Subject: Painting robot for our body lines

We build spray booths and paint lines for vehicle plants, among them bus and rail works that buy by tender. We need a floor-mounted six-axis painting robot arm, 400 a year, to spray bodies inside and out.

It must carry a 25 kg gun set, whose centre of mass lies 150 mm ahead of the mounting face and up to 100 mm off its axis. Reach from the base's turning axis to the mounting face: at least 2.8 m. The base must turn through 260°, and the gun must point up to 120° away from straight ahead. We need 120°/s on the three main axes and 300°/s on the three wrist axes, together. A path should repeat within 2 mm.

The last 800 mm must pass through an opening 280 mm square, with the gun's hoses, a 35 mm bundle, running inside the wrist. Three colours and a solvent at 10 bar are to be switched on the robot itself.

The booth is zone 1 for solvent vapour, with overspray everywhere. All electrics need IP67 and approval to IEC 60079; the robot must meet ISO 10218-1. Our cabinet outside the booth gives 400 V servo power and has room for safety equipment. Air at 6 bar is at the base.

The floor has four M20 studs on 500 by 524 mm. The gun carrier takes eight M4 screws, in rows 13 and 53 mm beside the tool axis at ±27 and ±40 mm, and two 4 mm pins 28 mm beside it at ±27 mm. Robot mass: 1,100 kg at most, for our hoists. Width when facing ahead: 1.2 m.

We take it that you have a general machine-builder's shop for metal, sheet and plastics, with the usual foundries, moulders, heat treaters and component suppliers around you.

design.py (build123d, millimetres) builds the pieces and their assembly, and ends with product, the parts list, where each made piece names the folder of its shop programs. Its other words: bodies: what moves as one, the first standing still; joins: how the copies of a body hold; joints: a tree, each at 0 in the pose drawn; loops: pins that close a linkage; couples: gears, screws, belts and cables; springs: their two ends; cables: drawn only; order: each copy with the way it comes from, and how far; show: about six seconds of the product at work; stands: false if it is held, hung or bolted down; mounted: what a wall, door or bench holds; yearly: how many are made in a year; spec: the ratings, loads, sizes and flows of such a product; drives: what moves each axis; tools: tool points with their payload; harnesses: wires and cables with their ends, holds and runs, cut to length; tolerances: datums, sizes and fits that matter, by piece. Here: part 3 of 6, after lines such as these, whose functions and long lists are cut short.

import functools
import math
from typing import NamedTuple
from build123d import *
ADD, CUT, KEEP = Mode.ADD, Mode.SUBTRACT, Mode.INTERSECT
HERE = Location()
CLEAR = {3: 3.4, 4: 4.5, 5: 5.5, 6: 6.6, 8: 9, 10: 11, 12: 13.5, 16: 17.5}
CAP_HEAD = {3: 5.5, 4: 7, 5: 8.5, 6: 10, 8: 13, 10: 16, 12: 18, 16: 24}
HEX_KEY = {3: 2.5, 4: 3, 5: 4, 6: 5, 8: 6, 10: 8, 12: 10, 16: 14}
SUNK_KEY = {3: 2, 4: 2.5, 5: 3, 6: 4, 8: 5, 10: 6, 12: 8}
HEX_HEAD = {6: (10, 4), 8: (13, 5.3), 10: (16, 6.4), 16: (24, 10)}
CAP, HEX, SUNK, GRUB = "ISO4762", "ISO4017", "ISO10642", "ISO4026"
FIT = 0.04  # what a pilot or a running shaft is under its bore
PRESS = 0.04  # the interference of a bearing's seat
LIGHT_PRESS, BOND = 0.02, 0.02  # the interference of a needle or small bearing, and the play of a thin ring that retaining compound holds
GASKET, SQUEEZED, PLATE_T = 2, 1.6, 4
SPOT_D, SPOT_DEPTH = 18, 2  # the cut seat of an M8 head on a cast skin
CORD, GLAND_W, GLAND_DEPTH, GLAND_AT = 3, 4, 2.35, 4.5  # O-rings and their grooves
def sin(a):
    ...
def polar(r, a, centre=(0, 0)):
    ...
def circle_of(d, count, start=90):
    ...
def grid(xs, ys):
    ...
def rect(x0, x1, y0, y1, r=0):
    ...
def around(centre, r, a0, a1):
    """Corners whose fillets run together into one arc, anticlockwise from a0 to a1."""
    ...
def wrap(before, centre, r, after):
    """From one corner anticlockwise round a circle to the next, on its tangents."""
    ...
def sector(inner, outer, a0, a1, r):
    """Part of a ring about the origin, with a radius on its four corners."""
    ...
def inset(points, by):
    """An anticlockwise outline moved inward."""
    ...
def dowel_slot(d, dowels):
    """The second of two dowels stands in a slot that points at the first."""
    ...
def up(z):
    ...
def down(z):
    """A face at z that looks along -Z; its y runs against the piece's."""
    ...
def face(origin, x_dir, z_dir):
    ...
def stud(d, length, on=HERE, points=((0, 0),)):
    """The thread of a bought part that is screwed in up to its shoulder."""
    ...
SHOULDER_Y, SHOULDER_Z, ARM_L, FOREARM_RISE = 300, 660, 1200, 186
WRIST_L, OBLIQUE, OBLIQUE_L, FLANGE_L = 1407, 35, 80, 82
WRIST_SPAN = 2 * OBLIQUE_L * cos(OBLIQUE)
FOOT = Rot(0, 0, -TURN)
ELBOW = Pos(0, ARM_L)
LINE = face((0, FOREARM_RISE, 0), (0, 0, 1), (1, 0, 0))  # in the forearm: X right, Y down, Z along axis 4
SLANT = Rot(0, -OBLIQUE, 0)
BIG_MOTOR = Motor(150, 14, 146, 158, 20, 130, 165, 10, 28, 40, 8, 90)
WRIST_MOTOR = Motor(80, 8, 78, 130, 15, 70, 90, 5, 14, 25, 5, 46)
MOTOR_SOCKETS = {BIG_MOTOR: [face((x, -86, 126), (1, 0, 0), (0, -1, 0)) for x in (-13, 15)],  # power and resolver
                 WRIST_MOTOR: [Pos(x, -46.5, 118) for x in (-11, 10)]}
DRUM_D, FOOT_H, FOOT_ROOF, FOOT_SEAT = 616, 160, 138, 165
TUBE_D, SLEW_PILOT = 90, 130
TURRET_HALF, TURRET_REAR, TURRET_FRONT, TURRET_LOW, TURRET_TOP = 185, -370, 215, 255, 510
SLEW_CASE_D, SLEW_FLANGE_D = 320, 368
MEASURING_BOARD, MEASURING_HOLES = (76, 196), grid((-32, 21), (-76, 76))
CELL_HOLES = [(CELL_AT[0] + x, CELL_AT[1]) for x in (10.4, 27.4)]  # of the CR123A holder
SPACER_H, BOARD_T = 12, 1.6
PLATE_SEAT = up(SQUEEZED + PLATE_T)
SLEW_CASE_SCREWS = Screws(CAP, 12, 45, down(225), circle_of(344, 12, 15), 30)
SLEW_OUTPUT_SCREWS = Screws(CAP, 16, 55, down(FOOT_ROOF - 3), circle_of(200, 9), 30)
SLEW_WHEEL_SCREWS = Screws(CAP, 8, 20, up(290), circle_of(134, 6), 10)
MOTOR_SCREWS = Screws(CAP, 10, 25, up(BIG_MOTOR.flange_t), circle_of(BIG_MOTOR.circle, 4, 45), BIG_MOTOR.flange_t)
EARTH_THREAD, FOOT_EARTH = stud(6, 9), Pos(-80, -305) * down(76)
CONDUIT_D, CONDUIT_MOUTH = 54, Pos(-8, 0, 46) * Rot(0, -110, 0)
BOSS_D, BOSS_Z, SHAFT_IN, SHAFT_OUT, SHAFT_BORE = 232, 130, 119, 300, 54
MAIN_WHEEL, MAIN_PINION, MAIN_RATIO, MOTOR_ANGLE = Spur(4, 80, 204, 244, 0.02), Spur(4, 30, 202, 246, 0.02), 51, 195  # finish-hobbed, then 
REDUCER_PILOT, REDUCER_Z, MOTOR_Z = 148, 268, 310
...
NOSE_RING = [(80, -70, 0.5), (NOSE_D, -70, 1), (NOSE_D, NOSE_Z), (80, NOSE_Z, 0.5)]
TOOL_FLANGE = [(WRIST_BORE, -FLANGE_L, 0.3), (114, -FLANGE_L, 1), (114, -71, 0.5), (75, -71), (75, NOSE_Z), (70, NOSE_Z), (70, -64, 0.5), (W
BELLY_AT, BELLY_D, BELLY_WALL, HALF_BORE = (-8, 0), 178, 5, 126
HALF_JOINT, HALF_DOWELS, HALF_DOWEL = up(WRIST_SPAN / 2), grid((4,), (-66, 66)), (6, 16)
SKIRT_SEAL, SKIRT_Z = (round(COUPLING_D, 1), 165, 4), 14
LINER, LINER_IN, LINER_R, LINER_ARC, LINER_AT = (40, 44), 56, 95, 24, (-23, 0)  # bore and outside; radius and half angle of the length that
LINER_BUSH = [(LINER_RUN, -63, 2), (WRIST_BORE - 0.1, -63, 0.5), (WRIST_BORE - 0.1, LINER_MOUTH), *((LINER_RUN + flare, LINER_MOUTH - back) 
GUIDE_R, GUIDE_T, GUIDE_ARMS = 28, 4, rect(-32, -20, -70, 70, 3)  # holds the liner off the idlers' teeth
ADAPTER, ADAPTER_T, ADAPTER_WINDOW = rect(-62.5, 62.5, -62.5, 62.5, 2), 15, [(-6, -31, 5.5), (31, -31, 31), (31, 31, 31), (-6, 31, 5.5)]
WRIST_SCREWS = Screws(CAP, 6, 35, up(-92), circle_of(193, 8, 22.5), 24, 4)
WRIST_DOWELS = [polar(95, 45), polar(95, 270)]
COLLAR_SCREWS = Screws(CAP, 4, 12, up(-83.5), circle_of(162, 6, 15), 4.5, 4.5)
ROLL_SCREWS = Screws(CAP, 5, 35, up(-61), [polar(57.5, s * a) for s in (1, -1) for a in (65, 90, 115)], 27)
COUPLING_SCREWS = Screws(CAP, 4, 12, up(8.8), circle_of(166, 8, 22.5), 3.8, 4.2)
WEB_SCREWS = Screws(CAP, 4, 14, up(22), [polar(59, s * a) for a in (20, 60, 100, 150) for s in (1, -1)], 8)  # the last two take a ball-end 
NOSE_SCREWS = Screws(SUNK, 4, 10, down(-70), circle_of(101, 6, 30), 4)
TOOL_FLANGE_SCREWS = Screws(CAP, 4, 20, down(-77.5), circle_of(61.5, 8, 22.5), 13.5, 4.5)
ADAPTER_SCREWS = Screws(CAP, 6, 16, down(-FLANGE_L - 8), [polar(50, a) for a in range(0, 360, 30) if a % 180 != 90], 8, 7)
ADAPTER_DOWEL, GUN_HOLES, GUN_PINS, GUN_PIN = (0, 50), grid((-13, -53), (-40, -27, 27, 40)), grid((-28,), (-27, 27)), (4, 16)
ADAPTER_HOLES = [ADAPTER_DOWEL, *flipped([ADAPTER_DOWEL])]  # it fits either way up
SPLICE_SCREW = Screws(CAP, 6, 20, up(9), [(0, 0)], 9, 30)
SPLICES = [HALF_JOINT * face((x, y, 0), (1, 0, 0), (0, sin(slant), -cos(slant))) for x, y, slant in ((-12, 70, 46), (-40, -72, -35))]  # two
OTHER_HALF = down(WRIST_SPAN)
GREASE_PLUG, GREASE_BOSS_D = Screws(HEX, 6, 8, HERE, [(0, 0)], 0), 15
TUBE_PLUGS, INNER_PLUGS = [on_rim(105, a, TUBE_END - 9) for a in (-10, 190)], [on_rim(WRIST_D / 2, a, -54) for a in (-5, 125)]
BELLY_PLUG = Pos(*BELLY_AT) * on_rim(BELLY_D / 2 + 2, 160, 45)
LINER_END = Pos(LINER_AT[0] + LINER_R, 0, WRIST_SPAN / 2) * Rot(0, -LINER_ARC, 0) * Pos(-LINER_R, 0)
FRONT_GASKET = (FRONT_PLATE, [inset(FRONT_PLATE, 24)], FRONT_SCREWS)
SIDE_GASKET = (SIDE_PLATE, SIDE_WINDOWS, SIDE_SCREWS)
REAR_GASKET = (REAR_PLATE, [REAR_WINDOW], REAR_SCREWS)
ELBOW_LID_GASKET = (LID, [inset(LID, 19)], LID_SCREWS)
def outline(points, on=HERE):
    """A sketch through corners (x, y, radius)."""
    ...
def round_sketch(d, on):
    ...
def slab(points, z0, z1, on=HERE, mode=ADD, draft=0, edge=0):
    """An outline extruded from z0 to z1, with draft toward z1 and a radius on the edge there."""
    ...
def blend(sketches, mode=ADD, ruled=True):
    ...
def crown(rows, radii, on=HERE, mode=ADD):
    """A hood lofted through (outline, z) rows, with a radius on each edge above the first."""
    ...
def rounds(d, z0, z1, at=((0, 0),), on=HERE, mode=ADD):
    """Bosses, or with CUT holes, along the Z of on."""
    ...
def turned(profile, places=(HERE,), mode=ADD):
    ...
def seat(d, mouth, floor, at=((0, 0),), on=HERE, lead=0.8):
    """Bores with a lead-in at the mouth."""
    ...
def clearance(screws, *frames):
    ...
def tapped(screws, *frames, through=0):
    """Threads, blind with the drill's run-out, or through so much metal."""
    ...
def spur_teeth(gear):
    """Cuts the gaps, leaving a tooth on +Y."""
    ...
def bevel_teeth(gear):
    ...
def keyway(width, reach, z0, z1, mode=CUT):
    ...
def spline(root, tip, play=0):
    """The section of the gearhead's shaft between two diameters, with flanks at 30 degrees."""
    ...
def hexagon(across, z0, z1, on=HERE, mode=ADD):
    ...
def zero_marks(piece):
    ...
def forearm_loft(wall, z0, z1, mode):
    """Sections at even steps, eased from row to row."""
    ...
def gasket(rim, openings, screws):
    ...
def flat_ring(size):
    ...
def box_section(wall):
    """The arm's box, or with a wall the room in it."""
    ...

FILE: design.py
def arm_casting(stock=0):
    elbow = [(0, ARM_L)]
    level = lambda y: face((0, y, 0), (1, 0, 0), (0, -1, 0))
    with BuildPart() as leg:  # a channel that is open toward the middle
        slab(wrap((NECK_REAR, 125), (0, 0), LEG_R, (NECK_FRONT - 4, 125)), -SHAFT_IN - 3, 0)
        slab([(-160, -130), (130, -130), (130, -2), (95, -2), (10, -34), (-160, -72)], -200, 200, Plane.YZ.location, KEEP)
        slab(wrap((NECK_REAR + 12, NECK_LOW), (0, 0), LEG_R - 11, (NECK_FRONT - 14, NECK_LOW)), 5, -SHAFT_IN + LEG_T, mode=CUT, edge=8)
        rounds(150, -SHAFT_IN - 5 - stock, -SHAFT_IN + LEG_T)
    with BuildPart() as tunnel:
        for wall, mode in ((TUNNEL_WALL, ADD), (0, CUT)):
            slab([*((y, z - wall) for y, z in TUNNEL_FLOOR), (1140, 200), (100, 200)], TUNNEL[0] - wall, TUNNEL[1] + wall, Plane.YZ.location, mode)
    with BuildPart() as room:
        add(box_section(ARM_WALL))
        slab(rect(-100, 300, BOX_TOP - 8 - ROOF_T, 1100), -200, 200, BOX, CUT)
        slab(rect(NECK_REAR + 15, NECK_FRONT - 15, NECK_LOW + 10, 270), -BOX_HALF, BOX_HALF)
        slab(NECK_ROOM, -200, 400, BOX * Plane.YZ.location, KEEP)
        slab(rect(*TUNNEL, 100, 270), HOOD_IN - 3, FORK_IN + 6)
        slab([(100, FORK_IN), (122, FORK_IN), (150, FORK_IN + 7), (150, NECK_HALF), (100, NECK_HALF)], -150, 150, Plane.YZ.location, CUT)
        for on, plate in ((FRONT_FACE, FRONT_PLATE), (LEFT_FACE, SIDE_PLATE), (REAR_FACE, EARTH_PAD)):
            slab(plate, -19, 0, on, CUT)
        for pad, screws in ((REAR_PLATE, REAR_SCREWS), (SIDE_BOX_PAD, SIDE_BOX_SCREWS)):
            slab(pad, -REAR_PAD_T, 0, REAR_FACE, CUT)
            rounds(2.5 * screws.d, -19, 0, screws.points, REAR_FACE, CUT)
        rounds(24, -17, 0, GREY_SCREWS.points, RIGHT_FACE, CUT)
        rounds(30, -24, 0, on=FRONT_BUFFER, mode=CUT)
        rounds(24, -45, 0, HOOD_REAR_SCREWS.points, HOOD_REAR_SCREWS.seat, CUT)
        slab(rect(*TUNNEL, 940, 1140), DRUM_FLOOR - 1, DRUM_OUT + 1)
        add(tunnel.part, mode=CUT)
        slab(TUNNEL_MOUTH, DRUM_FLOOR - 1, DRUM_OUT + 1)
        slab(DRUM_POCKET, DRUM_FLOOR + 3, DRUM_OUT - 14)
        rounds(DRUM_BORE, DRUM_FLOOR - 1, DRUM_OUT - DRUM_BORED, elbow)
        rounds(DRUM_BORE - 2 * stock, DRUM_OUT - DRUM_BORED, DRUM_OUT + 10, elbow)
        rounds(ELBOW_FLANGE_D + 2, DRUM_IN, DRUM_FLOOR + stock, elbow, mode=CUT)
    with BuildPart() as arm:
        add(box_section(0))
        slab(rect(NECK_REAR, NECK_FRONT, -NECK_HALF, NECK_HALF, 10), -NECK_LOW, -250, Plane.XZ.location)
        slab(NECK_LEDGE, 1 - NECK_HALF, -NECK_HALF - 8, edge=4)
        add(leg.part)
        slab(wrap((NECK_REAR + 20, 118), (0, 0), FORK_R, (NECK_FRONT - 12, 118)), FORK_IN, NECK_HALF)
        rounds(LEG_FACE_D, NECK_HALF - 1, NECK_HALF + stock)  # faced where it turns past the right cheek
        for lug, s in zip(LUGS, (1, -1)):
            slab([(x, s * y, r) for x, y, r in LUG][::s], -SHAFT_IN + LEG_T - 8, LUG_OUT, lug)
        slab(rect(-176, 176, 280, 750, 40), -36, -PAD, FRONT_FACE, edge=10)
        for on, plate in ((FRONT_FACE, FRONT_PLATE), (LEFT_FACE, SIDE_PLATE), (REAR_FACE, REAR_PLATE), (REAR_FACE, SIDE_BOX_PAD), (RIGHT_FACE, GREY_COVER)):
            slab(plate, -6, stock, on)
        slab(inset(GREY_COVER, 34), 0, 5, RIGHT_FACE, CUT)
        slab(DRUM_NECK, DRUM_IN + 2, BOX_HALF)
        rounds(2 * DRUM_R + 4, DRUM_OUT + stock, DRUM_OUT + 10, elbow, mode=CUT)
        turned([(0, DRUM_IN), (2 * DRUM_R, DRUM_IN, 6), (2 * DRUM_R, DRUM_OUT + stock), (0, DRUM_OUT + stock)], [ELBOW])
        blend([outline(rect(BOX_REAR + 1, 232, -136, POST_IN), BOX * level(BOX_TOP - 10)), outline(rect(-92, 82, POST_OUT, POST_IN), level(1095))])
        slab(wrap((82, 1095), elbow[0], POST_R, (-92, 1095)), POST_OUT, POST_IN)
        slab(rect(163, 260, 30, 77, 3), DRUM_IN - 10, DRUM_OUT + 10, STOP, CUT)
        slab(rect(-32, 32, -14, 14, 6), -8, 0, SPARE_STOP_SCREWS.seat)
        rounds(60, -12, 0, on=ARM_BUSH)
        add(room.part, mode=CUT)
        slab(inset(FRONT_PLATE, 24), -25, 5, FRONT_FACE, CUT)
        slab(REAR_WINDOW, -25, 5, REAR_FACE, CUT)
        for window in SIDE_WINDOWS:
            slab(window, -25, 5, LEFT_FACE, CUT)
        rounds(BUSH_D, -2 * ROOF_T, 1, on=ARM_BUSH, mode=CUT)
        rounds(BUSH_D, -12, 1, on=SHOULDER_BUSH, mode=CUT)
        rounds(BUSH_D, -40, 1, on=LEG_BUSH, mode=CUT)
        rounds(ELBOW_BEARING[1] - 2 * stock, DRUM_IN, DRUM_FLOOR + 5, elbow, mode=CUT)
        rounds(FORK_BEARING[1] - 12, FORK_IN, NECK_HALF + stock, mode=CUT)
    return arm.part


def make_vertical_arm():
    with BuildPart() as arm:
        add(arm_casting())
        seat(HUB_PILOT, -SHAFT_IN - 5, -SHAFT_IN)
        seat(ELBOW_BEARING[1], DRUM_FLOOR, DRUM_IN, on=ELBOW)
        seat(FORK_BEARING[1] - 2 * PRESS, NECK_HALF, FORK_BEARING_Z)
        rounds(HUB_DOWEL[0], SHAFT_IN - LEG_T, SHAFT_IN, HUB_DOWELS, LEG_HUB, CUT)
        zero_marks("Vertical arm")
        seat(32, POST_OUT, POST_IN, on=ELBOW)
        rounds(CLEAR[12], -SHAFT_IN, -SHAFT_IN + LEG_T, circle_of(102, 12, DEAD_CENTRE), mode=CUT)
        tapped(FRONT_SCREWS, FRONT_FACE)
        tapped(SIDE_SCREWS, LEFT_FACE)
        tapped(REAR_SCREWS, REAR_FACE)
        tapped(SKIN_SCREWS, REAR_FACE, through=ARM_WALL)
        tapped(DRESS_THREAD, DRUM_THREAD_AT, *NECK_THREADS)
        tapped(SIDE_BOX_SCREWS, REAR_FACE, through=19)
        tapped(GREY_SCREWS, RIGHT_FACE)
        tapped(SWITCH_THREAD, ARM_OUTLET, through=ARM_WALL + PAD)
        rounds(GROMMET_D, -12, 0, on=ARM_GROMMET, mode=CUT)
        tapped(EARTH_THREAD, ARM_EARTH)
        tapped(NOZZLE_THREAD, ARM_NOZZLE)
        tapped(DRUM_SCREWS, ELBOW * up(DRUM_OUT))
        tapped(ELBOW_RING_SCREWS, ELBOW, through=DRUM_FLOOR - DRUM_IN)
        for threads in HOOD_THREADS:
            tapped(threads)
        tapped(BRACKET_SCREWS)
        tapped(SPARE_STOP_SCREWS, through=11)
        tapped(BUFFER_SCREW, FRONT_BUFFER, through=24)
    return arm.part


def hood_casting(side):
    """The front (1) or rear (-1) half. Each seats on its own face of the neck, so that nothing has to fit between cast faces."""
    front, rear = NECK_FRONT + 10, NECK_REAR - 10
    with BuildPart() as hood:
        slab([(rear, 150), *wrap((rear, 109), (0, 0), HOOD_R, (front, 80)), (front, 150)], HOOD_OUT, HOOD_IN, edge=4)
        slab(rect(NECK_REAR, NECK_FRONT, NECK_LOW - 2, 160), 0, 150, mode=CUT)
        slab(wrap((NECK_REAR + 14, 120), (0, 0), HOOD_R - 6, (NECK_FRONT - 6, 120)), HOOD_IN + 5, HOOD_OUT, mode=CUT)
        slab(rect(HOOD_GAP / 2, 200, -200, 200), 0, 150, Rot(0, 0, 90 - 90 * side), KEEP)
    return hood.part


def make_crank_hood(side):
    with BuildPart() as hood:
        add(hood_casting(side))
        clearance(HOOD_FRONT_SCREWS if side > 0 else HOOD_REAR_SCREWS)
    return hood.part


def make_hood_strap():
    with BuildPart() as strap:
        slab(HOOD_STRAP, -STRAP_T, 0)
        rounds(CLEAR[10], -STRAP_T, 0, HOOD_FRONT_SCREWS.points, mode=CUT)
    return strap.part


def make_drum_cover():
    with BuildPart() as cover:
        rounds(2 * DRUM_R, 0, PLATE_T)
        rounds(DRUM_HOLE_D, 0, PLATE_T, mode=CUT)
        clearance(DRUM_SCREWS)
    return cover.part


def make_front_plate():
    with BuildPart() as plate:
        slab(FRONT_PLATE, SQUEEZED, SQUEEZED + PLATE_T)
        slab(LAMP_WINDOW, 0, 10, mode=CUT)
        clearance(FRONT_SCREWS)
        tapped(SPACER_THREADS, through=PLATE_T)
        rounds(RIVET_D + 0.1, 0, 10, WARNING_RIVETS + RATING_RIVETS, mode=CUT)
    return plate.part


def make_sign(rim, rivets):
    with BuildPart() as plate:
        slab(rim, 0, SIGN_T)
        rounds(RIVET_D + 0.2, 0, SIGN_T, rivets, mode=CUT)
    return plate.part


def make_lamp_window():
    with BuildPart() as pane:
        slab(inset(LAMP_WINDOW, -6), SQUEEZED - 3, SQUEEZED)
    return pane.part


def make_front_gasket():
    return gasket(*FRONT_GASKET)


def make_side_plate():
    with BuildPart() as plate:
        slab(SIDE_PLATE, SQUEEZED, SQUEEZED + PLATE_T)
        clearance(SIDE_SCREWS)
        clearance(CHANGER_SCREWS, PLATE_SEAT)
        clearance(VALVE_SCREWS, *(PLATE_SEAT * Pos(*p) for p in VALVES))
        tapped(REGULATOR_SCREWS, PLATE_SEAT, through=PLATE_T)
        rounds(18, 0, 10, VALVES, mode=CUT)
    return plate.part


def make_side_gasket():
    return gasket(*SIDE_GASKET)


def make_rear_plate():
    with BuildPart() as plate:
        slab(REAR_PLATE, SQUEEZED, SQUEEZED + PLATE_T)
        clearance(REAR_SCREWS)
    return plate.part


def make_rear_gasket():
    return gasket(*REAR_GASKET)


def sensor_cover_casting():
    with BuildPart() as cover:
        slab(GREY_COVER, 0, GREY_COVER_H, draft=3, edge=10)
        slab(inset(GREY_COVER, 5), -4, GREY_COVER_H - 5, mode=CUT, draft=3, edge=5)
        for at, turn in zip(GREY_SCREWS.points, (180, 0)):
            blend([outline(rect(-half, reach, -half, half, 5), Pos(*at, z) * Rot(0, 0, turn)) for half, reach, z in ((7, 19, 0), (9, 14, GREY_COVER_H - 4))])
    return cover.part


def make_sensor_cover():
    with BuildPart() as cover:
        add(sensor_cover_casting())
        clearance(GREY_SCREWS)
        rounds(EXHAUST_D, -12, 0, on=EXHAUST, mode=CUT)
    return cover.part


def hose_box_casting(stock=0):
    with BuildPart() as box:
        slab(SIDE_BOX, -stock, SIDE_BOX_H, edge=6)
        slab(rect(-180, -118, 455, 818, 8), -stock, SIDE_BOX_SCREWS.grip + SPOT_DEPTH)
        slab(inset(SIDE_BOX, 6), -5, SIDE_BOX_H - 7, mode=CUT, edge=3)
        rounds(11, -16, stock, BOX_PLATE_SCREWS.points, down(0))
        rounds(SPOT_D + 8, -PLUG_BOSS_T, 0, SIDE_BOX_PLUG.points, SIDE_BOX_PLUG.seat)
        for clamp in (TOP_CLAMP, LOW_CLAMP):
            rounds(60, -10, 1, on=REAR_FACE.inverse() * clamp, mode=CUT)
    return box.part


def make_hose_box():
    with BuildPart() as box:
        add(hose_box_casting())
        clearance(SIDE_BOX_SCREWS)
        for screws in (SIDE_BOX_SCREWS, SIDE_BOX_PLUG):
            rounds(SPOT_D, 0, SPOT_DEPTH, screws.points, screws.seat, CUT)
        tapped(SIDE_BOX_PLUG, through=PLUG_BOSS_T)
        tapped(BOX_PLATE_SCREWS)
        tapped(CLAMP_SCREWS, REAR_FACE.inverse() * TOP_CLAMP, REAR_FACE.inverse() * LOW_CLAMP, through=6.5)
    return box.part


def make_hose_box_plate():
    with BuildPart() as plate:
        slab(BOX_PLATE, -BOX_PLATE_T, 0)
        slab(BOX_PLATE_WINDOW, -BOX_PLATE_T, 0, mode=CUT)
        clearance(BOX_PLATE_SCREWS)
    return plate.part


def make_colour_changer():
    with BuildPart() as block:
        slab(CHANGER, 0, CHANGER_T)
        tapped(CHANGER_SCREWS)
        tapped(PORT_THREAD, *PAINT_PORTS, PAINT_OUTLET)
        tapped(GALLERY_PLUG, *CHANGER_ENDS)
        tapped(CARTRIDGE_THREAD, *VALVE_PORTS)
        for port in VALVE_PORTS:  # each colour comes down its own way to its valve
            rounds(PAINT_WAY, -152, 0, on=port, mode=CUT)
            turned([(0, 0), (10.2, 0), (10.2, -VALVE_ROOM), (0, -VALVE_ROOM - 3)], [port], CUT)
        for end in CHANGER_ENDS:  # the gallery that they share
            rounds(PAINT_WAY, -85, 0, on=end, mode=CUT)
        rounds(PAINT_WAY, -VALVE_ROOM, 0, on=PAINT_OUTLET, mode=CUT)
    return block.part

def make_stop_bracket():
    with BuildPart() as bracket:
        slab(BRACKET, BRACKET_IN, BRACKET_OUT)
        clearance(BRACKET_SCREWS, STOP.inverse())
        tapped(BUFFER_SCREW, STOP.inverse() * REAR_BUFFER)
    return bracket.part


def crank_web(side, back, hub_r, land_r, stock):
    """Web, boss and land. The web falls away from the pin, as the slanted rod does."""
    nose = around((CRANK_R, 0), CRANK_NOSE_R, -math.degrees(math.acos((hub_r - CRANK_NOSE_R) / CRANK_R)), CRANK_FLANK)
    floor = lambda r: -ROD_EYE_T / 2 - 2 - r * sin(ROD_SLANT)
    slab([*nose, *CRANK_BACK, *wrap(CRANK_BACK[-1], (0, 0), hub_r, nose[0])[1:-1]], back, -BALL_FACE, side)
    turned([(0, floor(0)), (360, floor(180)), (420, floor(180)), (420, 0), (0, 0)], [side * ON_PIN], CUT)
    rounds(CRANK_BOSS_D, floor(30), stock - BALL_FACE, on=side * ON_PIN)
    slab(sector(land_r, LAND_R, *LAND_ARC, 6), back, LAND_Z + stock, side)


def crank_holes(side, back):
    seat(CRANK_PIN_BORE, -BALL_FACE, back, on=side * ON_PIN, lead=0.5)
    rounds(CRANK_DOWEL[0], LAND_Z + CRANK_PLATE_T - CRANK_DOWEL[1], LAND_Z, CRANK_DOWELS, side, CUT)
    tapped(CRANK_PLATE_SCREWS, side)


def lower_crank_casting(stock=0):
    """Cast steel, quenched and tempered by the foundry, as is the upper crank."""
    with BuildPart() as crank:
        crank_web(LOW_SIDE, ROD_LOW_Z - LOW_WEB_Z + 1, LOW_WEB_R, 64, stock)
        rounds(FORK_BEARING[0] + 14, LOW_WEB_Z - 2, FORK_BEARING_Z + stock)
        turned([(0, LOW_WEB_Z), (FORK_BEARING[0] + LIGHT_PRESS + 2 * stock, LOW_WEB_Z), (FORK_BEARING[0] + LIGHT_PRESS + 2 * stock, NECK_HALF + stock, 0.8), (0, NECK_HALF + stock)])
        rounds(44, ROD_LOW_Z, NECK_HALF + 10, mode=CUT)
    return crank.part


def make_lower_crank():
    with BuildPart() as crank:
        add(lower_crank_casting())
        seat(HUB_PILOT, NECK_HALF, SHAFT_IN)
        rounds(HUB_DOWEL[0], ROD_LOW_Z, SHAFT_IN, HUB_DOWELS, CRANK_HUB, CUT)
        crank_holes(LOW_SIDE, ROD_LOW_Z - LOW_WEB_Z)
        clearance(HUB_SCREWS, CRANK_HUB)
    return crank.part


def upper_crank_casting(stock=0):
    with BuildPart() as crank:
        crank_web(HIGH_SIDE, HIGH_WEB_Z - ROD_HIGH_Z - stock, HIGH_WEB_R, 70, stock)
        turned([(0, HIGH_WEB_Z - PILOT_L - stock), (ELBOW_BEARING[0] - BOND + 2 * stock, HIGH_WEB_Z - PILOT_L - stock, 0.5), (ELBOW_BEARING[0] - BOND + 2 * stock, HIGH_WEB_Z), (0, HIGH_WEB_Z)])
        rounds(64, HIGH_WEB_Z - 10, ROD_HIGH_Z, mode=CUT)
    return crank.part


def make_upper_crank():
    with BuildPart() as crank:
        add(upper_crank_casting())
        crank_holes(HIGH_SIDE, HIGH_WEB_Z - ROD_HIGH_Z)
        clearance(EAR_SCREWS)
        slab(EAR_SLOT, HIGH_WEB_Z, EAR_DOWEL_Z + EAR_DOWEL[1] + 2, mode=CUT)
    return crank.part


def make_crank_pin():
    """Its collar lies between the ball and the plate, which so keeps it in."""
    with BuildPart() as pin:
        turned(CRANK_PIN)
        tapped(PULLER_THREAD)
    return pin.part


def make_crank_plate():
    """It is slid on the pin and screwed down; the dowels' holes are then reamed through it into the crank."""
    top = LAND_Z + CRANK_PLATE_T
    with BuildPart() as plate:
        slab(CRANK_PLATE, LAND_Z, top)
        seat(ROD_BEARING[0], LAND_Z, top, on=ON_PIN, lead=0.5)
        rounds(CRANK_DOWEL[0], LAND_Z, top, CRANK_DOWELS, mode=CUT)
        clearance(CRANK_PLATE_SCREWS)
    return plate.part


def make_leg_ring():
    """Spreads the screws' force on the arm's aluminium."""
    with BuildPart() as ring:
        add(flat_ring(LEG_RING))
        rounds(CLEAR[12], 0, LEG_RING[2], LEG_SCREWS.points, mode=CUT)
    return ring.part


def elbow_rod_blank():
    with BuildPart() as blank:
        slab(ROD_OUTLINE, -ROD_T / 2, ROD_T / 2)
    return blank.part


def make_elbow_rod():
    """One piece, so that nothing can work loose. Its eyes are square to it and the balls take its slant, so that its force has no share along the seats."""
    with BuildPart() as rod:
        add(elbow_rod_blank())
        for eye in ROD_EYES:
            for (thickness, reach), s in grid(ROD_STEPS, (1, -1)):
                slab(rect(-50, 50, -reach, reach), s * thickness / 2, s * ROD_T, Pos(*eye), CUT)
        rounds(ROD_SHOULDER_D, -ROD_T / 2, 0, ROD_EYES, mode=CUT)
        seat(ROD_BEARING[1] - LIGHT_PRESS, ROD_EYE_T / 2, -ROD_RING_W / 2, ROD_EYES, lead=0.3)
        rounds(SNAP_RING[1], ROD_RING_W / 2, ROD_RING_W / 2 + SNAP_GROOVE_W, ROD_EYES, mode=CUT)
    return rod.part


# ---------------------------------------------------------------- elbow housing and forearm
def housing_body(wall):
    """The elbow housing's skin, or with a wall the room in it."""
    with BuildPart() as body:
        slab(inset(HOUSING_SIDE, wall), -130, 130)
        slab(inset(HOUSING_SECTION, wall), -250, HOUSING_FRONT - (HOUSING_FLANGE_T if wall else 0), LINE, KEEP)
        slab(inset(rect(0, 700, -HOUSING_HALF, HOUSING_HALF, 22), wall), -400, -2 * wall, LID_FACE, KEEP)
        drum_room = [(-260, -20), (250 + wall, -20), *wrap((250 + wall, 72 + wall), (0, 0), DRUM_R + 6 + wall, polar(DRUM_R + 7 + wall, 128 - wall / 3)), polar(260, 130.5 - wall / 3)]
        slab(drum_room, RIGHT_EAR_OUT - wall, 130, mode=CUT)
    return body.part


def elbow_housing_casting(stock=0):
    with BuildPart() as ear_root:
        slab(EAR_ROOT, -118, 66, Plane.YZ.location)
        slab(LEFT_EAR, -HOUSING_HALF, 0, mode=KEEP)
    with BuildPart() as housing:
        add(housing_body(0))
        slab(LID, -26, stock, LID_FACE)
        slab(HOUSING_SECTION, HOUSING_FRONT - 16, HOUSING_FRONT + stock, LINE)
        slab([(200, 70), (222, 54), (HOUSING_FRONT - 5, 54), (HOUSING_FRONT - 5, 70)], -36, 36)  # meets the front buffer
        slab(LEFT_EAR, LEFT_EAR_IN, -HOUSING_HALF, edge=6)
        add(ear_root.part)
        slab([(-72, 54, 10), (70, 54, 10), (70, 108, 10), (-98, 108, 10)], LEFT_EAR_IN, LEFT_EAR_IN - 15, mode=CUT, edge=4)
        rounds(96, -HOUSING_HALF - 1 - stock, -HOUSING_HALF + 5)
        slab(RIGHT_EAR, RIGHT_EAR_IN, RIGHT_EAR_OUT)
        rounds(EAR_BOSS_D, RIGHT_EAR_IN + 1, EAR_FACE + stock)
        turned([(0, EAR_FACE), (ELBOW_BEARING[0] - BOND + 2 * stock, EAR_FACE), (ELBOW_BEARING[0] - BOND + 2 * stock, EAR_FACE + PILOT_L + stock, 0.5), (0, EAR_FACE + PILOT_L + stock)])
        add(housing_body(HOUSING_WALL), mode=CUT)
        rounds(42, -SWITCH_THREAD.length, 0, on=ELBOW_OUTLET)
        slab(inset(LID, 19), -30, 5, LID_FACE, CUT)
        for at in SHAFT_AT.values():
            slab(rect(-43, 43, -43, 43, 14), 250, HOUSING_FRONT + 5, LINE * Pos(*at), CUT)
        slab([(-40, 50), (-40, 0), (-96, 0), (-96, -48, 6), (-88, -60, 6), (88, -60, 6), (96, -48, 6), (96, 0), (40, 0), (40, 50)], 250, HOUSING_FRONT + 5, LINE, CUT)
        rounds(BUSH_D, -12, 1, on=ELBOW_BUSH, mode=CUT)
        rounds(EAR_BORE, 20, 80, mode=CUT)
        rounds(52, -135, -90, mode=CUT)
    return housing.part


def make_elbow_housing():
    with BuildPart() as housing:
        add(elbow_housing_casting())
        seat(EAR_BEARING[1], -HOUSING_HALF - 1, EAR_BEARING_Z + EAR_BEARING[2])
        tapped(EAR_SCREWS, through=EAR_FACE - RIGHT_EAR_IN)
        slab(EAR_SLOT, EAR_DOWEL_Z, EAR_FACE, mode=CUT)
        zero_marks("Elbow housing")
        tapped(FLANGE_SCREWS, LINE, through=HOUSING_FLANGE_T)
        tapped(LID_SCREWS, LID_FACE)
        tapped(ELBOW_CAP_SCREWS)
        tapped(SWITCH_THREAD, ELBOW_OUTLET, through=SWITCH_THREAD.length)
    return housing.part


def elbow_lid_casting():
    roof = [(10, -104, 26), (170, -104, 80), (170, 104, 80), (10, 104, 26)]
    with BuildPart() as lid:
        crown([(inset(LID, -0.8), -2), (roof, LID_H)], [20])
        slab(rect(-20, 250, -150, 150), -5, SQUEEZED, mode=CUT)
        crown([(inset(LID, 18), -3), (inset(roof, 9), LID_H - 6)], [12], mode=CUT)
    return lid.part


def make_elbow_lid():
    with BuildPart() as lid:
        add(elbow_lid_casting())
        clearance(LID_SCREWS)
        slab(LID_NOTCH, 0, LID_NOTCH_Z, mode=CUT)
    return lid.part


def make_elbow_lid_gasket():
    return gasket(*ELBOW_LID_GASKET)


def make_elbow_pin():
    with BuildPart() as pin:
        turned(ELBOW_PIN)
    return pin.part


def make_elbow_cap():
    with BuildPart() as cap:
        turned(ELBOW_CAP)
        clearance(ELBOW_CAP_SCREWS)
    return cap.part


def make_motor_plate():
    with BuildPart() as plate:
        slab(HOUSING_SECTION, HOUSING_FRONT, TUBE_START)
        rounds(GEARHEAD_PILOT, HOUSING_FRONT, TUBE_START, SHAFT_AT.values(), mode=CUT)
        clearance(FLANGE_SCREWS)
        clearance(GEARHEAD_SCREWS, *(Pos(*at) for at in SHAFT_AT.values()))
        tapped(NOZZLE_THREAD, ELBOW_NOZZLE, through=MOTOR_PLATE_T)
    return plate.part


def forearm_casting(stock=0):
    with BuildPart() as room:
        forearm_loft(TUBE_WALL, TUBE_START - 5, TUBE_END - 18, ADD)
        rounds(PORT_D - 14, -215, 5, on=PORT)
        rounds(120, TUBE_END - 30, TUBE_END + 5)
        rounds(46, BULKHEAD, TUBE_END + 5, SHAFT_AT.values())
        rounds(300, BULKHEAD - BULKHEAD_T, BULKHEAD, mode=CUT)
        rounds(HOSE_TUBE[1] + 14, BULKHEAD - BULKHEAD_HUB, BULKHEAD, mode=CUT)
        rounds(HOSE_TUBE[1] - 2 * stock, BULKHEAD - 40, BULKHEAD + 5)
        rounds(SHAFT_BEARING[1] - 7, BULKHEAD - 20, BULKHEAD + 5, SHAFT_AT.values())
    with BuildPart() as tube:
        forearm_loft(0, TUBE_START + 4, TUBE_END - 8, ADD)
        slab(HOUSING_SECTION, TUBE_START - stock, TUBE_START + TUBE_FLANGE_T, edge=3)
        slab(TUBE_FLARE, TUBE_START + TUBE_FLANGE_T - 1, TUBE_START + TUBE_FLANGE_T + 16, draft=28)
        turned([(0, TUBE_END - 20), (208, TUBE_END - 20, 3), (208, TUBE_END + stock), (0, TUBE_END + stock)])
        turned([(0, -230), (PORT_D, -230), (PORT_D, 0, 2), (0, 0)], [PORT])
        slab(wrap(PORT_NOSE, (0, 0), PORT_D / 2 - 1, PORT_NOSE)[:-1], -190, PORT_WEB_Z, PORT, edge=3)
        turned([(0, -22), (24, -22), (24, 0, 1.5), (0, 0)], [TUBE_BOSS])
        for plug in TUBE_PLUGS:
            turned([(0, -4), (GREASE_BOSS_D, -4), (GREASE_BOSS_D, 0, 0.5), (0, 0)], [plug])
            rounds(GREASE_BOSS_D - 1, -1, stock, on=plug)
        slab(TUBE_SEAM, -2, 2, Plane.YZ.location)
        slab([(KEEL, TUBE_START + 30), (KEEL, 1090), (KEEL - 10, 1130), (KEEL - 10, TUBE_START + 8)], -14, 14, Plane.YZ.location)
        add(room.part, mode=CUT)
    return tube.part


def make_forearm_tube():
    with BuildPart() as tube:
        add(forearm_casting())
        clearance(FLANGE_SCREWS)
        tapped(WRIST_SCREWS, up(WRIST_L))
        rounds(5, TUBE_END - 8, TUBE_END, WRIST_DOWELS, mode=CUT)
        tapped(DRESS_THREAD, TUBE_BOSS)
        tapped(GREASE_PLUG, *TUBE_PLUGS, through=19)
        rounds(4, PORT_WEB_Z - 6, PORT_WEB_Z, [PORT_PIN_HOLE], PORT, CUT)
        rounds(SHAFT_BEARING[1] - LIGHT_PRESS, BULKHEAD, WRIST_L + SHAFT_BEARING_Z, SHAFT_AT.values(), mode=CUT)
        seat(SLEEVE_SEAL[1], BULKHEAD, BULKHEAD - SLEEVE_SEAL[2], lead=0.4)
        rounds(SLEEVE_SEAL[0] + 4, HOSE_TUBE_END, BULKHEAD, mode=CUT)
    return tube.part


def make_shaft_coupling():
    with BuildPart() as coupling:
        turned(COUPLING)
        slab(spline(SPLINE_BORE, GEARHEAD_SHAFT + 0.2, SPLINE_PLAY), COUPLING_FROM, SHAFT_FROM, mode=CUT)
    return coupling.part


def make_wrist_shaft():
    with BuildPart() as tube:
        turned([(SHAFT_D - 2 * SHAFT_WALL, SHAFT_FROM), (SHAFT_D, SHAFT_FROM), (SHAFT_D, SHAFT_TO), (SHAFT_D - 2 * SHAFT_WALL, SHAFT_TO)])
    return tube.part


def pinion_blank(axis):
    gear, butt = WRIST_PINION[axis], SHAFT_TO - WRIST_L
    journal, shoulder = SHAFT_BEARING[0] + LIGHT_PRESS / 2, SHAFT_BEARING_Z + SHAFT_BEARING[2]
    return [(0, butt - 15), (13.9, butt - 15, 1), (13.9, butt), (SHAFT_D, butt), (SHAFT_D, SHAFT_BEARING_Z - 2), (journal, SHAFT_BEARING_Z - 2, 1), (journal, shoulder), (28, shoulder), (28, gear.z0),
            (gear.tip, gear.z0, TOOTH_LEAD), (gear.tip, gear.z1, TOOTH_LEAD), (SHAFT_D, gear.z1), (SHAFT_D, -117.5), (15, -117.5), (15, -105, 1), (0, -105)]


def make_wrist_pinion(axis):
    with BuildPart() as pinion:
        turned(pinion_blank(axis))
        spur_teeth(WRIST_PINION[axis])
    return pinion.part


# ---------------------------------------------------------------- wrist
def make_wrist_flange():
    with BuildPart() as flange:
        turned(WRIST_FLANGE)
        seat(NEEDLE_15[1] - LIGHT_PRESS, -116, -116 + NEEDLE_15[2], SHAFT_AT.values(), lead=0.5)
        clearance(WRIST_SCREWS)
        tapped(COLLAR_SCREWS)
        rounds(5, -116, -107, WRIST_DOWELS[:1], mode=CUT)
        slab(dowel_slot(5, WRIST_DOWELS), -116, -107, mode=CUT)
    return flange.part


def make_wrist_collar():
    with BuildPart() as collar:
        turned(COLLAR)
        clearance(COLLAR_SCREWS)
        zero_marks("Wrist collar")
    return collar.part


def make_roll_gear():
    with BuildPart() as gear:
        turned(ROLL_GEAR)
        tapped(ROLL_SCREWS, through=14)
        spur_teeth(RING_GEAR[4])
    return gear.part


def inner_housing_casting(stock=0):
    with BuildPart() as housing:
        blend([round_sketch(WRIST_D, up(-72)), round_sketch(WRIST_D, SLANT * up(-8))])
        rounds(WRIST_D, -78, -72)
        rounds(136, -88 - stock, -78)
        for plug in INNER_PLUGS:
            rounds(GREASE_BOSS_D, -7, 0, on=plug)
        rounds(WRIST_D, -8, 5 + stock, on=SLANT)
        rounds(SPIGOT_D + 2 * stock, 5, 8 + stock, on=SLANT)
        blend([round_sketch(142, Pos(9, 0, -61)), round_sketch(141, SLANT * up(-8))], CUT)
        rounds(141, CROWN_ROOM_Z, 15, on=SLANT, mode=CUT)
        rounds(92, -95, -55, mode=CUT)
    return housing.part


def make_inner_wrist_housing():
    with BuildPart() as housing:
        add(inner_housing_casting())
        seat(BEND_BEARING[1], -88, -74, lead=0.5)
        clearance(ROLL_SCREWS)
        tapped(GREASE_PLUG, *INNER_PLUGS, through=25)
        zero_marks("Inner wrist housing")
        tapped(COUPLING_SCREWS, SLANT)
    return housing.part


def middle_half_casting(stock=0):
    """Built along its oblique axis; two halves meet on the wedge's middle plane."""
    line = SLANT.inverse()
    with BuildPart() as room:
        rounds(162, 41, 200)
        slab(rect(-56, 100, -100, 100), -60, 100, line, CUT)  # the flanks stay solid, for the joint's screws and dowels
        rounds(HALF_BORE, 41, 200)
        rounds(BELLY_D - 2 * BELLY_WALL, -60, 100, [BELLY_AT], line, KEEP)
    with BuildPart() as half:
        turned([(109, 14 - stock), (130 - FIT + 2 * stock, 14 - stock), (130 - FIT + 2 * stock, 16 - stock), (135, 16 - stock), (135, 36), (162, 36), (162, 14), (WRIST_D, 14, 1), (WRIST_D, 160), (0, 160), (0, 45), (HALF_BORE, 45), (HALF_BORE, 22), (109, 22)])
        rounds(BELLY_D, -60, WRIST_SPAN / 2 + stock, [BELLY_AT], line, KEEP)
        rounds(GREASE_BOSS_D, -4, 0, on=line * BELLY_PLUG)
        add(room.part, mode=CUT)
    return half.part


def make_middle_wrist_half():
    line = SLANT.inverse()
    with BuildPart() as half:
        add(middle_half_casting())
        clearance(WEB_SCREWS)
        tapped(GREASE_PLUG, line * BELLY_PLUG, through=8)
        clearance(SPLICE_SCREW._replace(grip=12), *(line * place for place in SPLICES))
        tapped(SPLICE_SCREW, *(line * OTHER_HALF * place * up(3) for place in SPLICES), through=27)
        rounds(HALF_DOWEL[0], -HALF_DOWEL[1] / 2 - 1, 0, HALF_DOWELS, line * HALF_JOINT, CUT)
        slab(inset(GUIDE_ARMS, -0.1), -GUIDE_T / 2, 0, line * HALF_JOINT, CUT)
        turned(rect(SKIRT_SEAL[0], SKIRT_SEAL[1], SKIRT_Z, SKIRT_Z + SKIRT_SEAL[2]), mode=CUT)
        zero_marks("Middle wrist half")
    return half.part


def make_liner_guide():
    with BuildPart() as guide:
        slab(GUIDE_ARMS, 0, GUIDE_T)
        rounds(2 * GUIDE_R, 0, GUIDE_T, [LINER_AT])
        rounds(LINER[1], 0, GUIDE_T, [LINER_AT], mode=CUT)
    return guide.part


def outer_housing_casting(stock=0):
    with BuildPart() as housing:
        blend([round_sketch(NOSE_D, up(NOSE_Z + 3)), round_sketch(WRIST_D, SLANT * up(-8))])
        rounds(NOSE_D, NOSE_Z - stock, NOSE_Z + 3)
        rounds(WRIST_D, -8, 5 + stock, on=SLANT)
        rounds(SPIGOT_D + 2 * stock, 5, 8 + stock, on=SLANT)
        blend([round_sketch(100, up(-53)), round_sketch(141, SLANT * up(-8))], CUT)
        rounds(141, -8, 15, on=SLANT, mode=CUT)
        rounds(80, -75, -50, mode=CUT)
    return housing.part


def make_outer_wrist_housing():
    with BuildPart() as housing:
        add(outer_housing_casting())
        seat(FLANGE_BEARING[1] + BOND, NOSE_Z, NOSE_Z + FLANGE_BEARING[2], lead=0.5)
        tapped(COUPLING_SCREWS, SLANT)
        tapped(NOSE_SCREWS)
    return housing.part


def pin_holes(at, d=DRIVE_PIN[0]):
    rounds(d, -60, 60, [(0, at[1])], Plane.YZ.location, CUT)


def make_bend_sleeve():
    with BuildPart() as sleeve:
        turned(BEND_SLEEVE)
        pin_holes(BEND_PIN_AT)
        bevel_teeth(BEND_PINION)
    return sleeve.part


def make_twist_sleeve():
    with BuildPart() as sleeve:
        turned(TWIST_SLEEVE)
        pin_holes(TWIST_PIN_AT)
        bevel_teeth(TWIST_PINION)
    return sleeve.part


def make_bend_ring_gear():
    with BuildPart() as gear:
        turned(BEND_RING)
        pin_holes(BEND_PIN_AT, RING_PIN_HOLE)
        spur_teeth(RING_GEAR[5])
    return gear.part


def make_twist_ring_gear():
    with BuildPart() as gear:
        turned(TWIST_RING)
        pin_holes(TWIST_PIN_AT, RING_PIN_HOLE)
        spur_teeth(RING_GEAR[6])
    return gear.part


def make_bend_hub_gear():
    with BuildPart() as hub:
        turned(BEND_HUB)
        tapped(WEB_SCREWS)
        bevel_teeth(BEND_CROWN)
    return hub.part


def make_wrist_hub():
    with BuildPart() as hub:
        turned(PLAIN_HUB)
        tapped(WEB_SCREWS)
    return hub.part


def make_idler_gear():
    with BuildPart() as gear:
        turned(IDLER)
        bevel_teeth(TWIST_CROWN)
        bevel_teeth(IDLER_CONE)
    return gear.part


def make_coupling_gear():
    with BuildPart() as gear:
        turned(COUPLING_RING)
        clearance(COUPLING_SCREWS)
        bevel_teeth(COUPLING_CONE)
    return gear.part

def make_output_gear():
    with BuildPart() as gear:
        turned(OUTPUT_GEAR)
        tapped(TOOL_FLANGE_SCREWS)
        bevel_teeth(TWIST_PINION)
    return gear.part


def make_bevel_shim(size, stock=0):
    return flat_ring((*size[:2], size[2] + stock))


def make_liner_bush():
    with BuildPart() as bush:
        turned(LINER_BUSH)
    return bush.part


def make_nose_ring():
    with BuildPart() as ring:
        turned(NOSE_RING)
        clearance(NOSE_SCREWS)
        zero_marks("Nose ring")
    return ring.part


def make_tool_flange():
    with BuildPart() as flange:
        turned(TOOL_FLANGE)
        clearance(TOOL_FLANGE_SCREWS)
        zero_marks("Tool flange")
        tapped(ADAPTER_SCREWS, through=11)
        rounds(5, -FLANGE_L, -71, [ADAPTER_DOWEL], mode=CUT)
    return flange.part


def make_adapter_plate():
    front = -FLANGE_L - ADAPTER_T
    with BuildPart() as plate:
        slab(ADAPTER, front, -FLANGE_L)
        slab(ADAPTER_WINDOW, front, -FLANGE_L, mode=CUT)
        clearance(ADAPTER_SCREWS)
        rounds(5, front, -FLANGE_L, ADAPTER_HOLES, mode=CUT)
        rounds(GUN_PIN[0], front, -FLANGE_L, GUN_PINS, mode=CUT)
        rounds(4, front, -FLANGE_L, GUN_HOLES, mode=CUT)  # M4
    return plate.part


# ---------------------------------------------------------------- boards
def bare_board(size, holes):
    with BuildPart() as board:
        slab(rect(-size[0] / 2, size[0] / 2, -size[1] / 2, size[1] / 2), 0, BOARD_T)
        rounds(3.2, 0, BOARD_T, holes, mode=CUT)
    return board.part


def make_measuring_board():
    return bare_board(MEASURING_BOARD, MEASURING_HOLES + CELL_HOLES)


def make_process_board():
    return bare_board(PROCESS_BOARD, PROCESS_HOLES)


# ---------------------------------------------------------------- bought parts
@functools.cache
def make_screw(standard, d, length):
    tip = [(0, -length), (d, -length, min(0.12 * d, 0.6))]
    with BuildPart() as screw:
        if standard == CAP:
            turned([*tip, (d, 0), (CAP_HEAD[d], 0), (CAP_HEAD[d], d, d / 10), (0, d)])
            hexagon(HEX_KEY[d], 0.45 * d, d, mode=CUT)
        elif standard == SUNK:
            turned([*tip, (d, -0.62 * d), (2.24 * d, 0), (0, 0)])
            hexagon(SUNK_KEY[d], -0.44 * d, 0, mode=CUT)
        else:
            turned([*tip, (d, 0), (0, 0)])
            hexagon(HEX_HEAD[d][0], 0, HEX_HEAD[d][1]) if standard == HEX else hexagon(d / 2, -d / 2, 0, mode=CUT)
    return screw.part


def make_nut(height):
    with BuildPart() as nut:
        hexagon(30, 0, height)
        turned([(20, 0), (35, 0, 2), (35, height, 2), (20, height)], mode=KEEP)
    return nut.part


def make_o_ring(bore):
    with BuildPart() as ring:
        Torus((bore + CORD) / 2, CORD / 2)
    return ring.part


def make_dowel(d, length):
    with BuildPart() as pin:
        turned([(0, 0), (d, 0, d / 10), (d, length, d / 10), (0, length)])
    return pin.part


def make_rivet(d, grip):
    with BuildPart() as rivet:
        for end in (HERE, down(-grip)):
            turned([(0, -grip / 2), (d, -grip / 2), (d, 0), (1.75 * d, 0), (1.45 * d, 0.3 * d), (0.8 * d, 0.53 * d), (0, 0.6 * d)], [end])
    return rivet.part


def make_bearing_ring(size, inner):
    bore, outside, width = size
    race, rise = (bore + outside) / 2 + (-0.05 if inner else 0.05), min((outside - bore) / 4, width / 2)
    back = bore if inner else outside
    with BuildPart() as ring:
        turned([(back, 0, 0.3), (race, 0), (race, width / 4), (race + rise, width / 2), (race, 3 * width / 4), (race, width), (back, width, 0.3)])
    return ring.part


def make_sleeve(size, play=0):
    """A needle bearing or a shaft seal."""
    bore, outside, width = size
    with BuildPart() as ring:
        turned([(bore + play, 0), (outside, 0, 0.4), (outside, width, 0.4), (bore + play, width)])
    return ring.part


def make_elbow_bearing_ring(inner):
    bore, outside, width = ELBOW_BEARING
    with BuildPart() as ring:
        add(up(ELBOW_BEARING_Z) * make_bearing_ring((2 * ELBOW_RACE_D - outside, outside, width), inner))
        if inner:
            turned(rect(bore, ELBOW_RACE_D - 6, EAR_FACE, HIGH_WEB_Z, 0.5))
            rounds(EAR_DOWEL[0], EAR_FACE, HIGH_WEB_Z, [EAR_DOWEL_AT], mode=CUT)
        else:
            turned(rect(outside - 2, ELBOW_FLANGE_D, DRUM_FLOOR, ELBOW_BEARING_Z + width))
        clearance(EAR_SCREWS if inner else ELBOW_RING_SCREWS)
    return ring.part


def make_motor_housing(m):
    half, big = m.flange / 2, m is BIG_MOTOR
    with BuildPart() as housing:
        slab(rect(-half, half, -half, half, m.flange / 5), 0, m.flange_t)
        turned([(0, -3), (m.pilot - FIT, -3, 0.5), (m.pilot - FIT, 1), (m.body, 1), (m.body, m.length, m.body / 12), (m.body / 2, m.length), (m.body / 2, m.length + m.cap, 2), (0, m.length + m.cap)])
        slab(rect(-30, 30, -86, -50, 4) if big else rect(-21, 21, -54, -30, 3), m.length - (52 if big else 36), m.length - 12)
        turned([(0, -3), (m.shaft + 7.05, -3), (m.shaft + 7.05, m.flange_t), (m.body - 10, m.flange_t), (m.body - 10, m.length - 14), (m.body / 2 - 8, m.length - 14),
                (m.body / 2 - 8, m.length + m.cap - 4), (0, m.length + m.cap - 4)], mode=CUT)
        rounds(CLEAR[m.screw], 0, m.flange_t, circle_of(m.circle, 4, 45), mode=CUT)
        for mouth, (w, h, depth) in zip(MOTOR_SOCKETS[m], ((19, 13.5, 11) if big else (14.2, 10, 9), (16.4, 7.4, 6))):
            slab(rect(-w / 2, w / 2, -h / 2, h / 2), -depth, 0, mouth, CUT)
    return housing.part


def make_motor_stator(m):
    with BuildPart() as stator:
        turned([(m.rotor + 1.6, m.flange_t + 3), (m.body - 10, m.flange_t + 3, 3), (m.body - 10, m.length - 48, 3), (m.rotor + 1.6, m.length - 48)])
    return stator.part


def make_motor_brake(m):
    with BuildPart() as brake:
        turned([(m.shaft + 7.2, m.length - 42), (m.body - 22, m.length - 42, 1), (m.body - 22, m.length - 14), (m.shaft + 7.2, m.length - 14)])
    return brake.part


def make_motor_resolver(m):
    with BuildPart() as resolver:
        turned([(m.shaft + 0.6, m.length - 6), (m.body / 2 - 8, m.length - 6), (m.body / 2 - 8, m.length + m.cap - 4), (m.shaft + 0.6, m.length + m.cap - 4)])
    return resolver.part


def make_motor_rotor(m):
    journal = m.shaft + 7
    with BuildPart() as rotor:
        turned([(0, -m.shaft_l), (m.shaft, -m.shaft_l, 1), (m.shaft, -2), (journal, -2), (journal, m.flange_t + 0.1), (journal + 10, m.flange_t + 0.1), (journal + 10, m.flange_t + 10),
                (m.rotor, m.flange_t + 10), (m.rotor, m.length - 55), (journal, m.length - 55), (journal, m.length - 12), (m.shaft, m.length - 12), (m.shaft, m.length + m.cap - 4.1), (0, m.length + m.cap - 4.1)])
        keyway(m.key, m.shaft / 2 + 0.375 * m.key, -m.shaft_l + 2, -10, ADD)
    return rotor.part


def motor_socket_bore(m, on):
    """The keyed bore of a reducer's input, for the motor whose flange lies on that face."""
    rounds(m.shaft, -m.shaft_l - 1, 0, on=on, mode=CUT)
    slab(rect(-m.key / 2, m.key / 2, 0, m.shaft / 2 + 0.4 * m.key), -m.shaft_l - 1, 0, on, CUT)


def make_slew_reducer_case():
    with BuildPart() as case:
        turned([(240.1, 182.1), (SLEW_CASE_D - 10, 182.1, 4), (SLEW_CASE_D - 10, 225), (SLEW_FLANGE_D, 225, 1), (SLEW_FLANGE_D, TURRET_LOW), (SLEW_CASE_D - FIT, TURRET_LOW),
                (SLEW_CASE_D - FIT, 266, 1), (262, 266), (262, 259.9), (240.1, 259.9)])
        clearance(SLEW_CASE_SCREWS)
    return case.part


def make_slew_reducer_output():
    with BuildPart() as output:
        turned([(104, 159), (SLEW_PILOT - FIT, 159, 1), (SLEW_PILOT - FIT, FOOT_SEAT), (256, FOOT_SEAT), (256, 182), (240, 182), (240, 260), (260, 260), (260, 266), (120.1, 266),
                (120.1, 250.1), (130.1, 250.1), (130.1, 243.9), (104, 243.9)])
        tapped(SLEW_OUTPUT_SCREWS, FOOT)
    return output.part


def make_slew_reducer_input():
    with BuildPart() as hub:
        turned([(102, 244), (130, 244), (130, 250), (120, 250), (120, 267), (152, 267), (152, 280), (110 - FIT, 280), (110 - FIT, 288, 0.5), (102, 288)])
        tapped(SLEW_WHEEL_SCREWS, through=13)
    return hub.part


def make_reducer_case():
    half = BIG_MOTOR.flange / 2
    with BuildPart() as case:
        slab(rect(-half, half, -half, half, 30), 298, MOTOR_Z)
        turned([(0, 248), (REDUCER_PILOT - FIT, 248, 1), (REDUCER_PILOT - FIT, BUSH_TOP), (198, BUSH_TOP), (198, REDUCER_Z + 14, 1), (150, REDUCER_Z + 14), (150, 299), (0, 299)])
        turned([(0, 248), (120.1, 248), (120.1, 269.9), (132.1, 269.9), (132.1, 290.1), (44.1, 290.1), (44.1, 306), (BIG_MOTOR.pilot, 306), (BIG_MOTOR.pilot, MOTOR_Z), (0, MOTOR_Z)], mode=CUT)
        clearance(REDUCER_SCREWS)
        tapped(MOTOR_SCREWS, up(MOTOR_Z), through=12)
    return case.part


def make_reducer_output():
    with BuildPart() as output:
        turned([(0, 240), (40 - FIT, 240, 0.5), (40 - FIT, 246), (120, 246), (120, 270), (132, 270), (132, 290), (54.1, 290), (54.1, 279.9), (44.1, 279.9), (44.1, 265.9), (0, 265.9)])
        tapped(PINION_SCREWS)
        rounds(PINION_DOWEL[0], MAIN_PINION.z1, MAIN_PINION.z1 + PINION_DOWEL_IN, [PINION_DOWEL_AT], mode=CUT)
    return output.part


def make_reducer_input():
    with BuildPart() as shaft:
        turned([(0, 266), (44, 266), (44, 280), (54, 280), (54, 290), (44, 290), (44, 305), (0, 305)])
        motor_socket_bore(BIG_MOTOR, up(MOTOR_Z))
    return shaft.part


def make_gearhead_case():
    half, back = WRIST_MOTOR.flange / 2, HOUSING_FRONT - GEARHEAD_L
    with BuildPart() as case:
        slab(rect(-half, half, -half, half, 16), back, back + 14)
        turned([(0, back + 1), (79, back + 1), (79, HOUSING_FRONT, 1), (GEARHEAD_PILOT - FIT, HOUSING_FRONT), (GEARHEAD_PILOT - FIT, HOUSING_FRONT + 5, 0.5), (0, HOUSING_FRONT + 5)])
        turned([(0, back), (WRIST_MOTOR.pilot, back), (WRIST_MOTOR.pilot, back + 4), (26.1, back + 4), (26.1, back + 19.9), (50.1, back + 19.9), (50.1, back + 50.1), (25.1, back + 50.1),
                (25.1, HOUSING_FRONT + 5), (0, HOUSING_FRONT + 5)], mode=CUT)
        tapped(GEARHEAD_SCREWS)
        tapped(WRIST_MOTOR_SCREWS, WRIST_MOTOR_FACE)
    return case.part


def make_gearhead_output():
    back = HOUSING_FRONT - GEARHEAD_L
    with BuildPart() as output:
        turned([(0, back + 30.1), (50, back + 30.1), (50, back + 50), (25, back + 50), (25, 322), (SPLINE_BORE - 1, 322), (SPLINE_BORE - 1, 362, 1), (0, 362)])
        slab(spline(SPLINE_BORE - 0.2, GEARHEAD_SHAFT - 0.2), 322, 360)
    return output.part


def make_gearhead_input():
    with BuildPart() as sun:
        turned([(0, -30), (50, -30), (50, -20), (26, -20), (26, -5), (0, -5)])
        motor_socket_bore(WRIST_MOTOR, HERE)
    return sun.part


def make_rod_bearing():
    bore, outside, _ = ROD_BEARING
    ball = Rot(-ROD_SLANT, 0, 0)
    with BuildPart() as bearing:
        turned([(0, -ROD_RING_W / 2), (outside, -ROD_RING_W / 2, 0.6), (outside, ROD_RING_W / 2, 0.6), (0, ROD_RING_W / 2)])
        rounds(bore + 5, -BALL_FACE, BALL_FACE, on=ball)
        for s in (1, -1):
            seat(bore, s * BALL_FACE, 0, on=ball, lead=0.6)
    return bearing.part


def make_snap_ring():
    with BuildPart() as ring:
        add(flat_ring(SNAP_RING))
        slab(rect(-5, 5, 0, 40), 0, SNAP_RING[2], mode=CUT)
    return ring.part


def make_pull_rod_eye():
    """ISO 6982, size 25: female M20 x 1.5 along +Z, with its pin along Y."""
    with BuildPart() as eye:
        rounds(58, -10.5, 10.5, on=Rot(90, 0, 0))
        turned([(0, 22), (18, 22), (28, 34), (28, EYE_L, 1), (PULL_ROD_D, EYE_L), (PULL_ROD_D, PULL_ROD_FROM - 2), (0, PULL_ROD_FROM - 2)])
        slab(rect(-30, 30, -12, 12), -30, EYE_L, mode=KEEP)
        turned([(d + FIT if d > PIN_D else 0, z) for d, z in EYE_BALL], [Rot(90, 0, 0)], CUT)
    return eye.part


def make_pull_rod_ball():
    with BuildPart() as ball:
        turned(EYE_BALL, [Rot(90, 0, 0)])
    return ball.part


def make_buffer(size, screws):
    w, h, t = size
    with BuildPart() as buffer:
        slab(rect(-w / 2, w / 2, -h / 2, h / 2, 4), 0, t, edge=2)
        clearance(screws)
    return buffer.part


def make_eye_bolt():
    with BuildPart() as bolt:
        turned([(0, -16), (12, -16, 1), (12, 0), (30, 0), (30, 8), (16, 16), (0, 16)])
        with Locations(Pos(0, 0, 34) * Rot(90, 0, 0)):
            Torus(21, 6)
    return bolt.part


def make_conduit_clamp():
    with BuildPart() as clamp:
        turned([(0, -16), (12, -16, 1), (12, 0), (28, 0), (28, 12), (0, 12)])
        turned([(0, -30), (78, -30, 3), (78, 8, 2), (68, 8), (68, 16), (74, 16), (74, 30, 2), (0, 30)], [CONDUIT_MOUTH])
        rounds(CONDUIT_D, -31, 31, on=CONDUIT_MOUTH, mode=CUT)
    return clamp.part


def make_hose_clamp():
    with BuildPart() as clamp:
        turned([(HOSE_D, 0), (118, 0), (118, CLAMP_H, 2), (HOSE_D, CLAMP_H, 1)])
        slab(rect(-74, -45, -26, 26, 4), 10, CLAMP_H, edge=2)
        slab(rect(-1, 1, 0, 62), 0, CLAMP_H, mode=CUT)
        clearance(PINCH_SCREW)
        tapped(PINCH_SCREW)
        clearance(CLAMP_SCREWS)
    return clamp.part


def make_guide_hose():
    """Corrugated. Until a gun is fitted it is empty, and both its ends are parked on the hose box."""
    ends = [Plane(REAR_FACE.inverse() * clamp * up(CLAMP_H + 2)) for clamp in (TOP_CLAMP, LOW_CLAMP)]
    way = Edge.make_spline([ends[0].origin, *(Vector(*p, ends[0].origin.Z) for p in HOSE_WAY), ends[1].origin])
    count = 2 * round(way.length / HOSE_PITCH)
    stations = [(ends[0].origin - ends[0].z_dir * (CLAMP_H + 2), ends[0].z_dir, 0), *((way @ (k / count), way % (k / count), k % 2) for k in range(count + 1)),
                (ends[1].origin - ends[1].z_dir * (CLAMP_H + 2), -ends[1].z_dir, 0)]
    with BuildPart() as hose:
        add(Solid.make_loft([Wire.make_circle(HOSE_D / 2 - 1.2 * valley, Plane(at, along.cross(Vector(0, 0, 1)), along)) for at, along, valley in stations], ruled=True), clean=False)
    return hose.part


def hose_along(path, size):
    with BuildPart() as hose:
        with BuildSketch(Plane(path @ 0, z_dir=path % 0)):
            Circle(size[1] / 2)
            Circle(size[0] / 2, mode=CUT)
        sweep(path=path)
    return hose.part


def make_hose_tube():
    mouth, inward = (PORT * up(PORT_BUSH_Z + PORT_BUSH[2])).position, -Plane(PORT).z_dir
    with BuildLine() as path:
        Line(mouth, mouth + inward * 90)
        Spline(mouth + inward * 90, (0, 0, 700), tangents=(inward, (0, 0, 1)))
        Line((0, 0, 700), (0, 0, HOSE_TUBE_END))
    return hose_along(path.wire(), HOSE_TUBE)


def make_wrist_liner():
    start, end = ((half * LINER_END).position for half in (HERE, OTHER_HALF))
    with BuildLine() as path:
        ThreePointArc(start, (*LINER_AT, WRIST_SPAN / 2), end)
    return hose_along(path.wire(), LINER)


def make_cable_bush(d, bore):
    with BuildPart() as bush:
        turned([(bore, -12), (d, -12, 1), (d, 0), (d + 10, 0), (d + 10, 5, 2), (bore, 5, 2)])
    return bush.part


def make_push_fitting(stem):
    with BuildPart() as fitting:
        turned([(0, -stem), (10, -stem), (10, 0), (12, 0), (12, 20), (14, 20), (14, 23), (0, 23)])
        hexagon(14, 0, 12)
        rounds(6, -stem, 23, mode=CUT)
    return fitting.part


def make_elbow_fitting():
    with BuildPart() as fitting:
        turned([(0, -PORT_THREAD.length), (10, -PORT_THREAD.length), (10, 0), (15, 0), (15, 36, 3), (0, 36)])
        hexagon(17, 0, 9)
        hexagon(17, -12, 0, ELBOW_MOUTH)
        rounds(12, -22, -12, on=ELBOW_MOUTH)
        rounds(8, -22, 0, on=ELBOW_MOUTH, mode=CUT)
        rounds(6, -PORT_THREAD.length, 28, mode=CUT)
    return fitting.part


def make_air_valve():
    """Seals against the back of the side plate, whose outer face is z = 0. The galleries of the four meet; each pilots one colour valve."""
    with BuildPart() as valve:
        slab(rect(-20, 20, -36, 36, 4), -PLATE_T, -40)
        rounds(34, -40, -72)
        rounds(12, -VALVE_PITCH / 2, VALVE_PITCH / 2, on=GALLERY)
        rounds(6, -VALVE_PITCH / 2, VALVE_PITCH / 2, on=GALLERY, mode=CUT)
        rounds(4, GALLERY.position.Z, 0, mode=CUT)
        tapped(VALVE_SCREWS)
        tapped(stud(10, 8, up(-PLATE_T)))
        slab(rect(-4, 4, -3.2, 3.2), -72, -67, mode=CUT)
    return valve.part
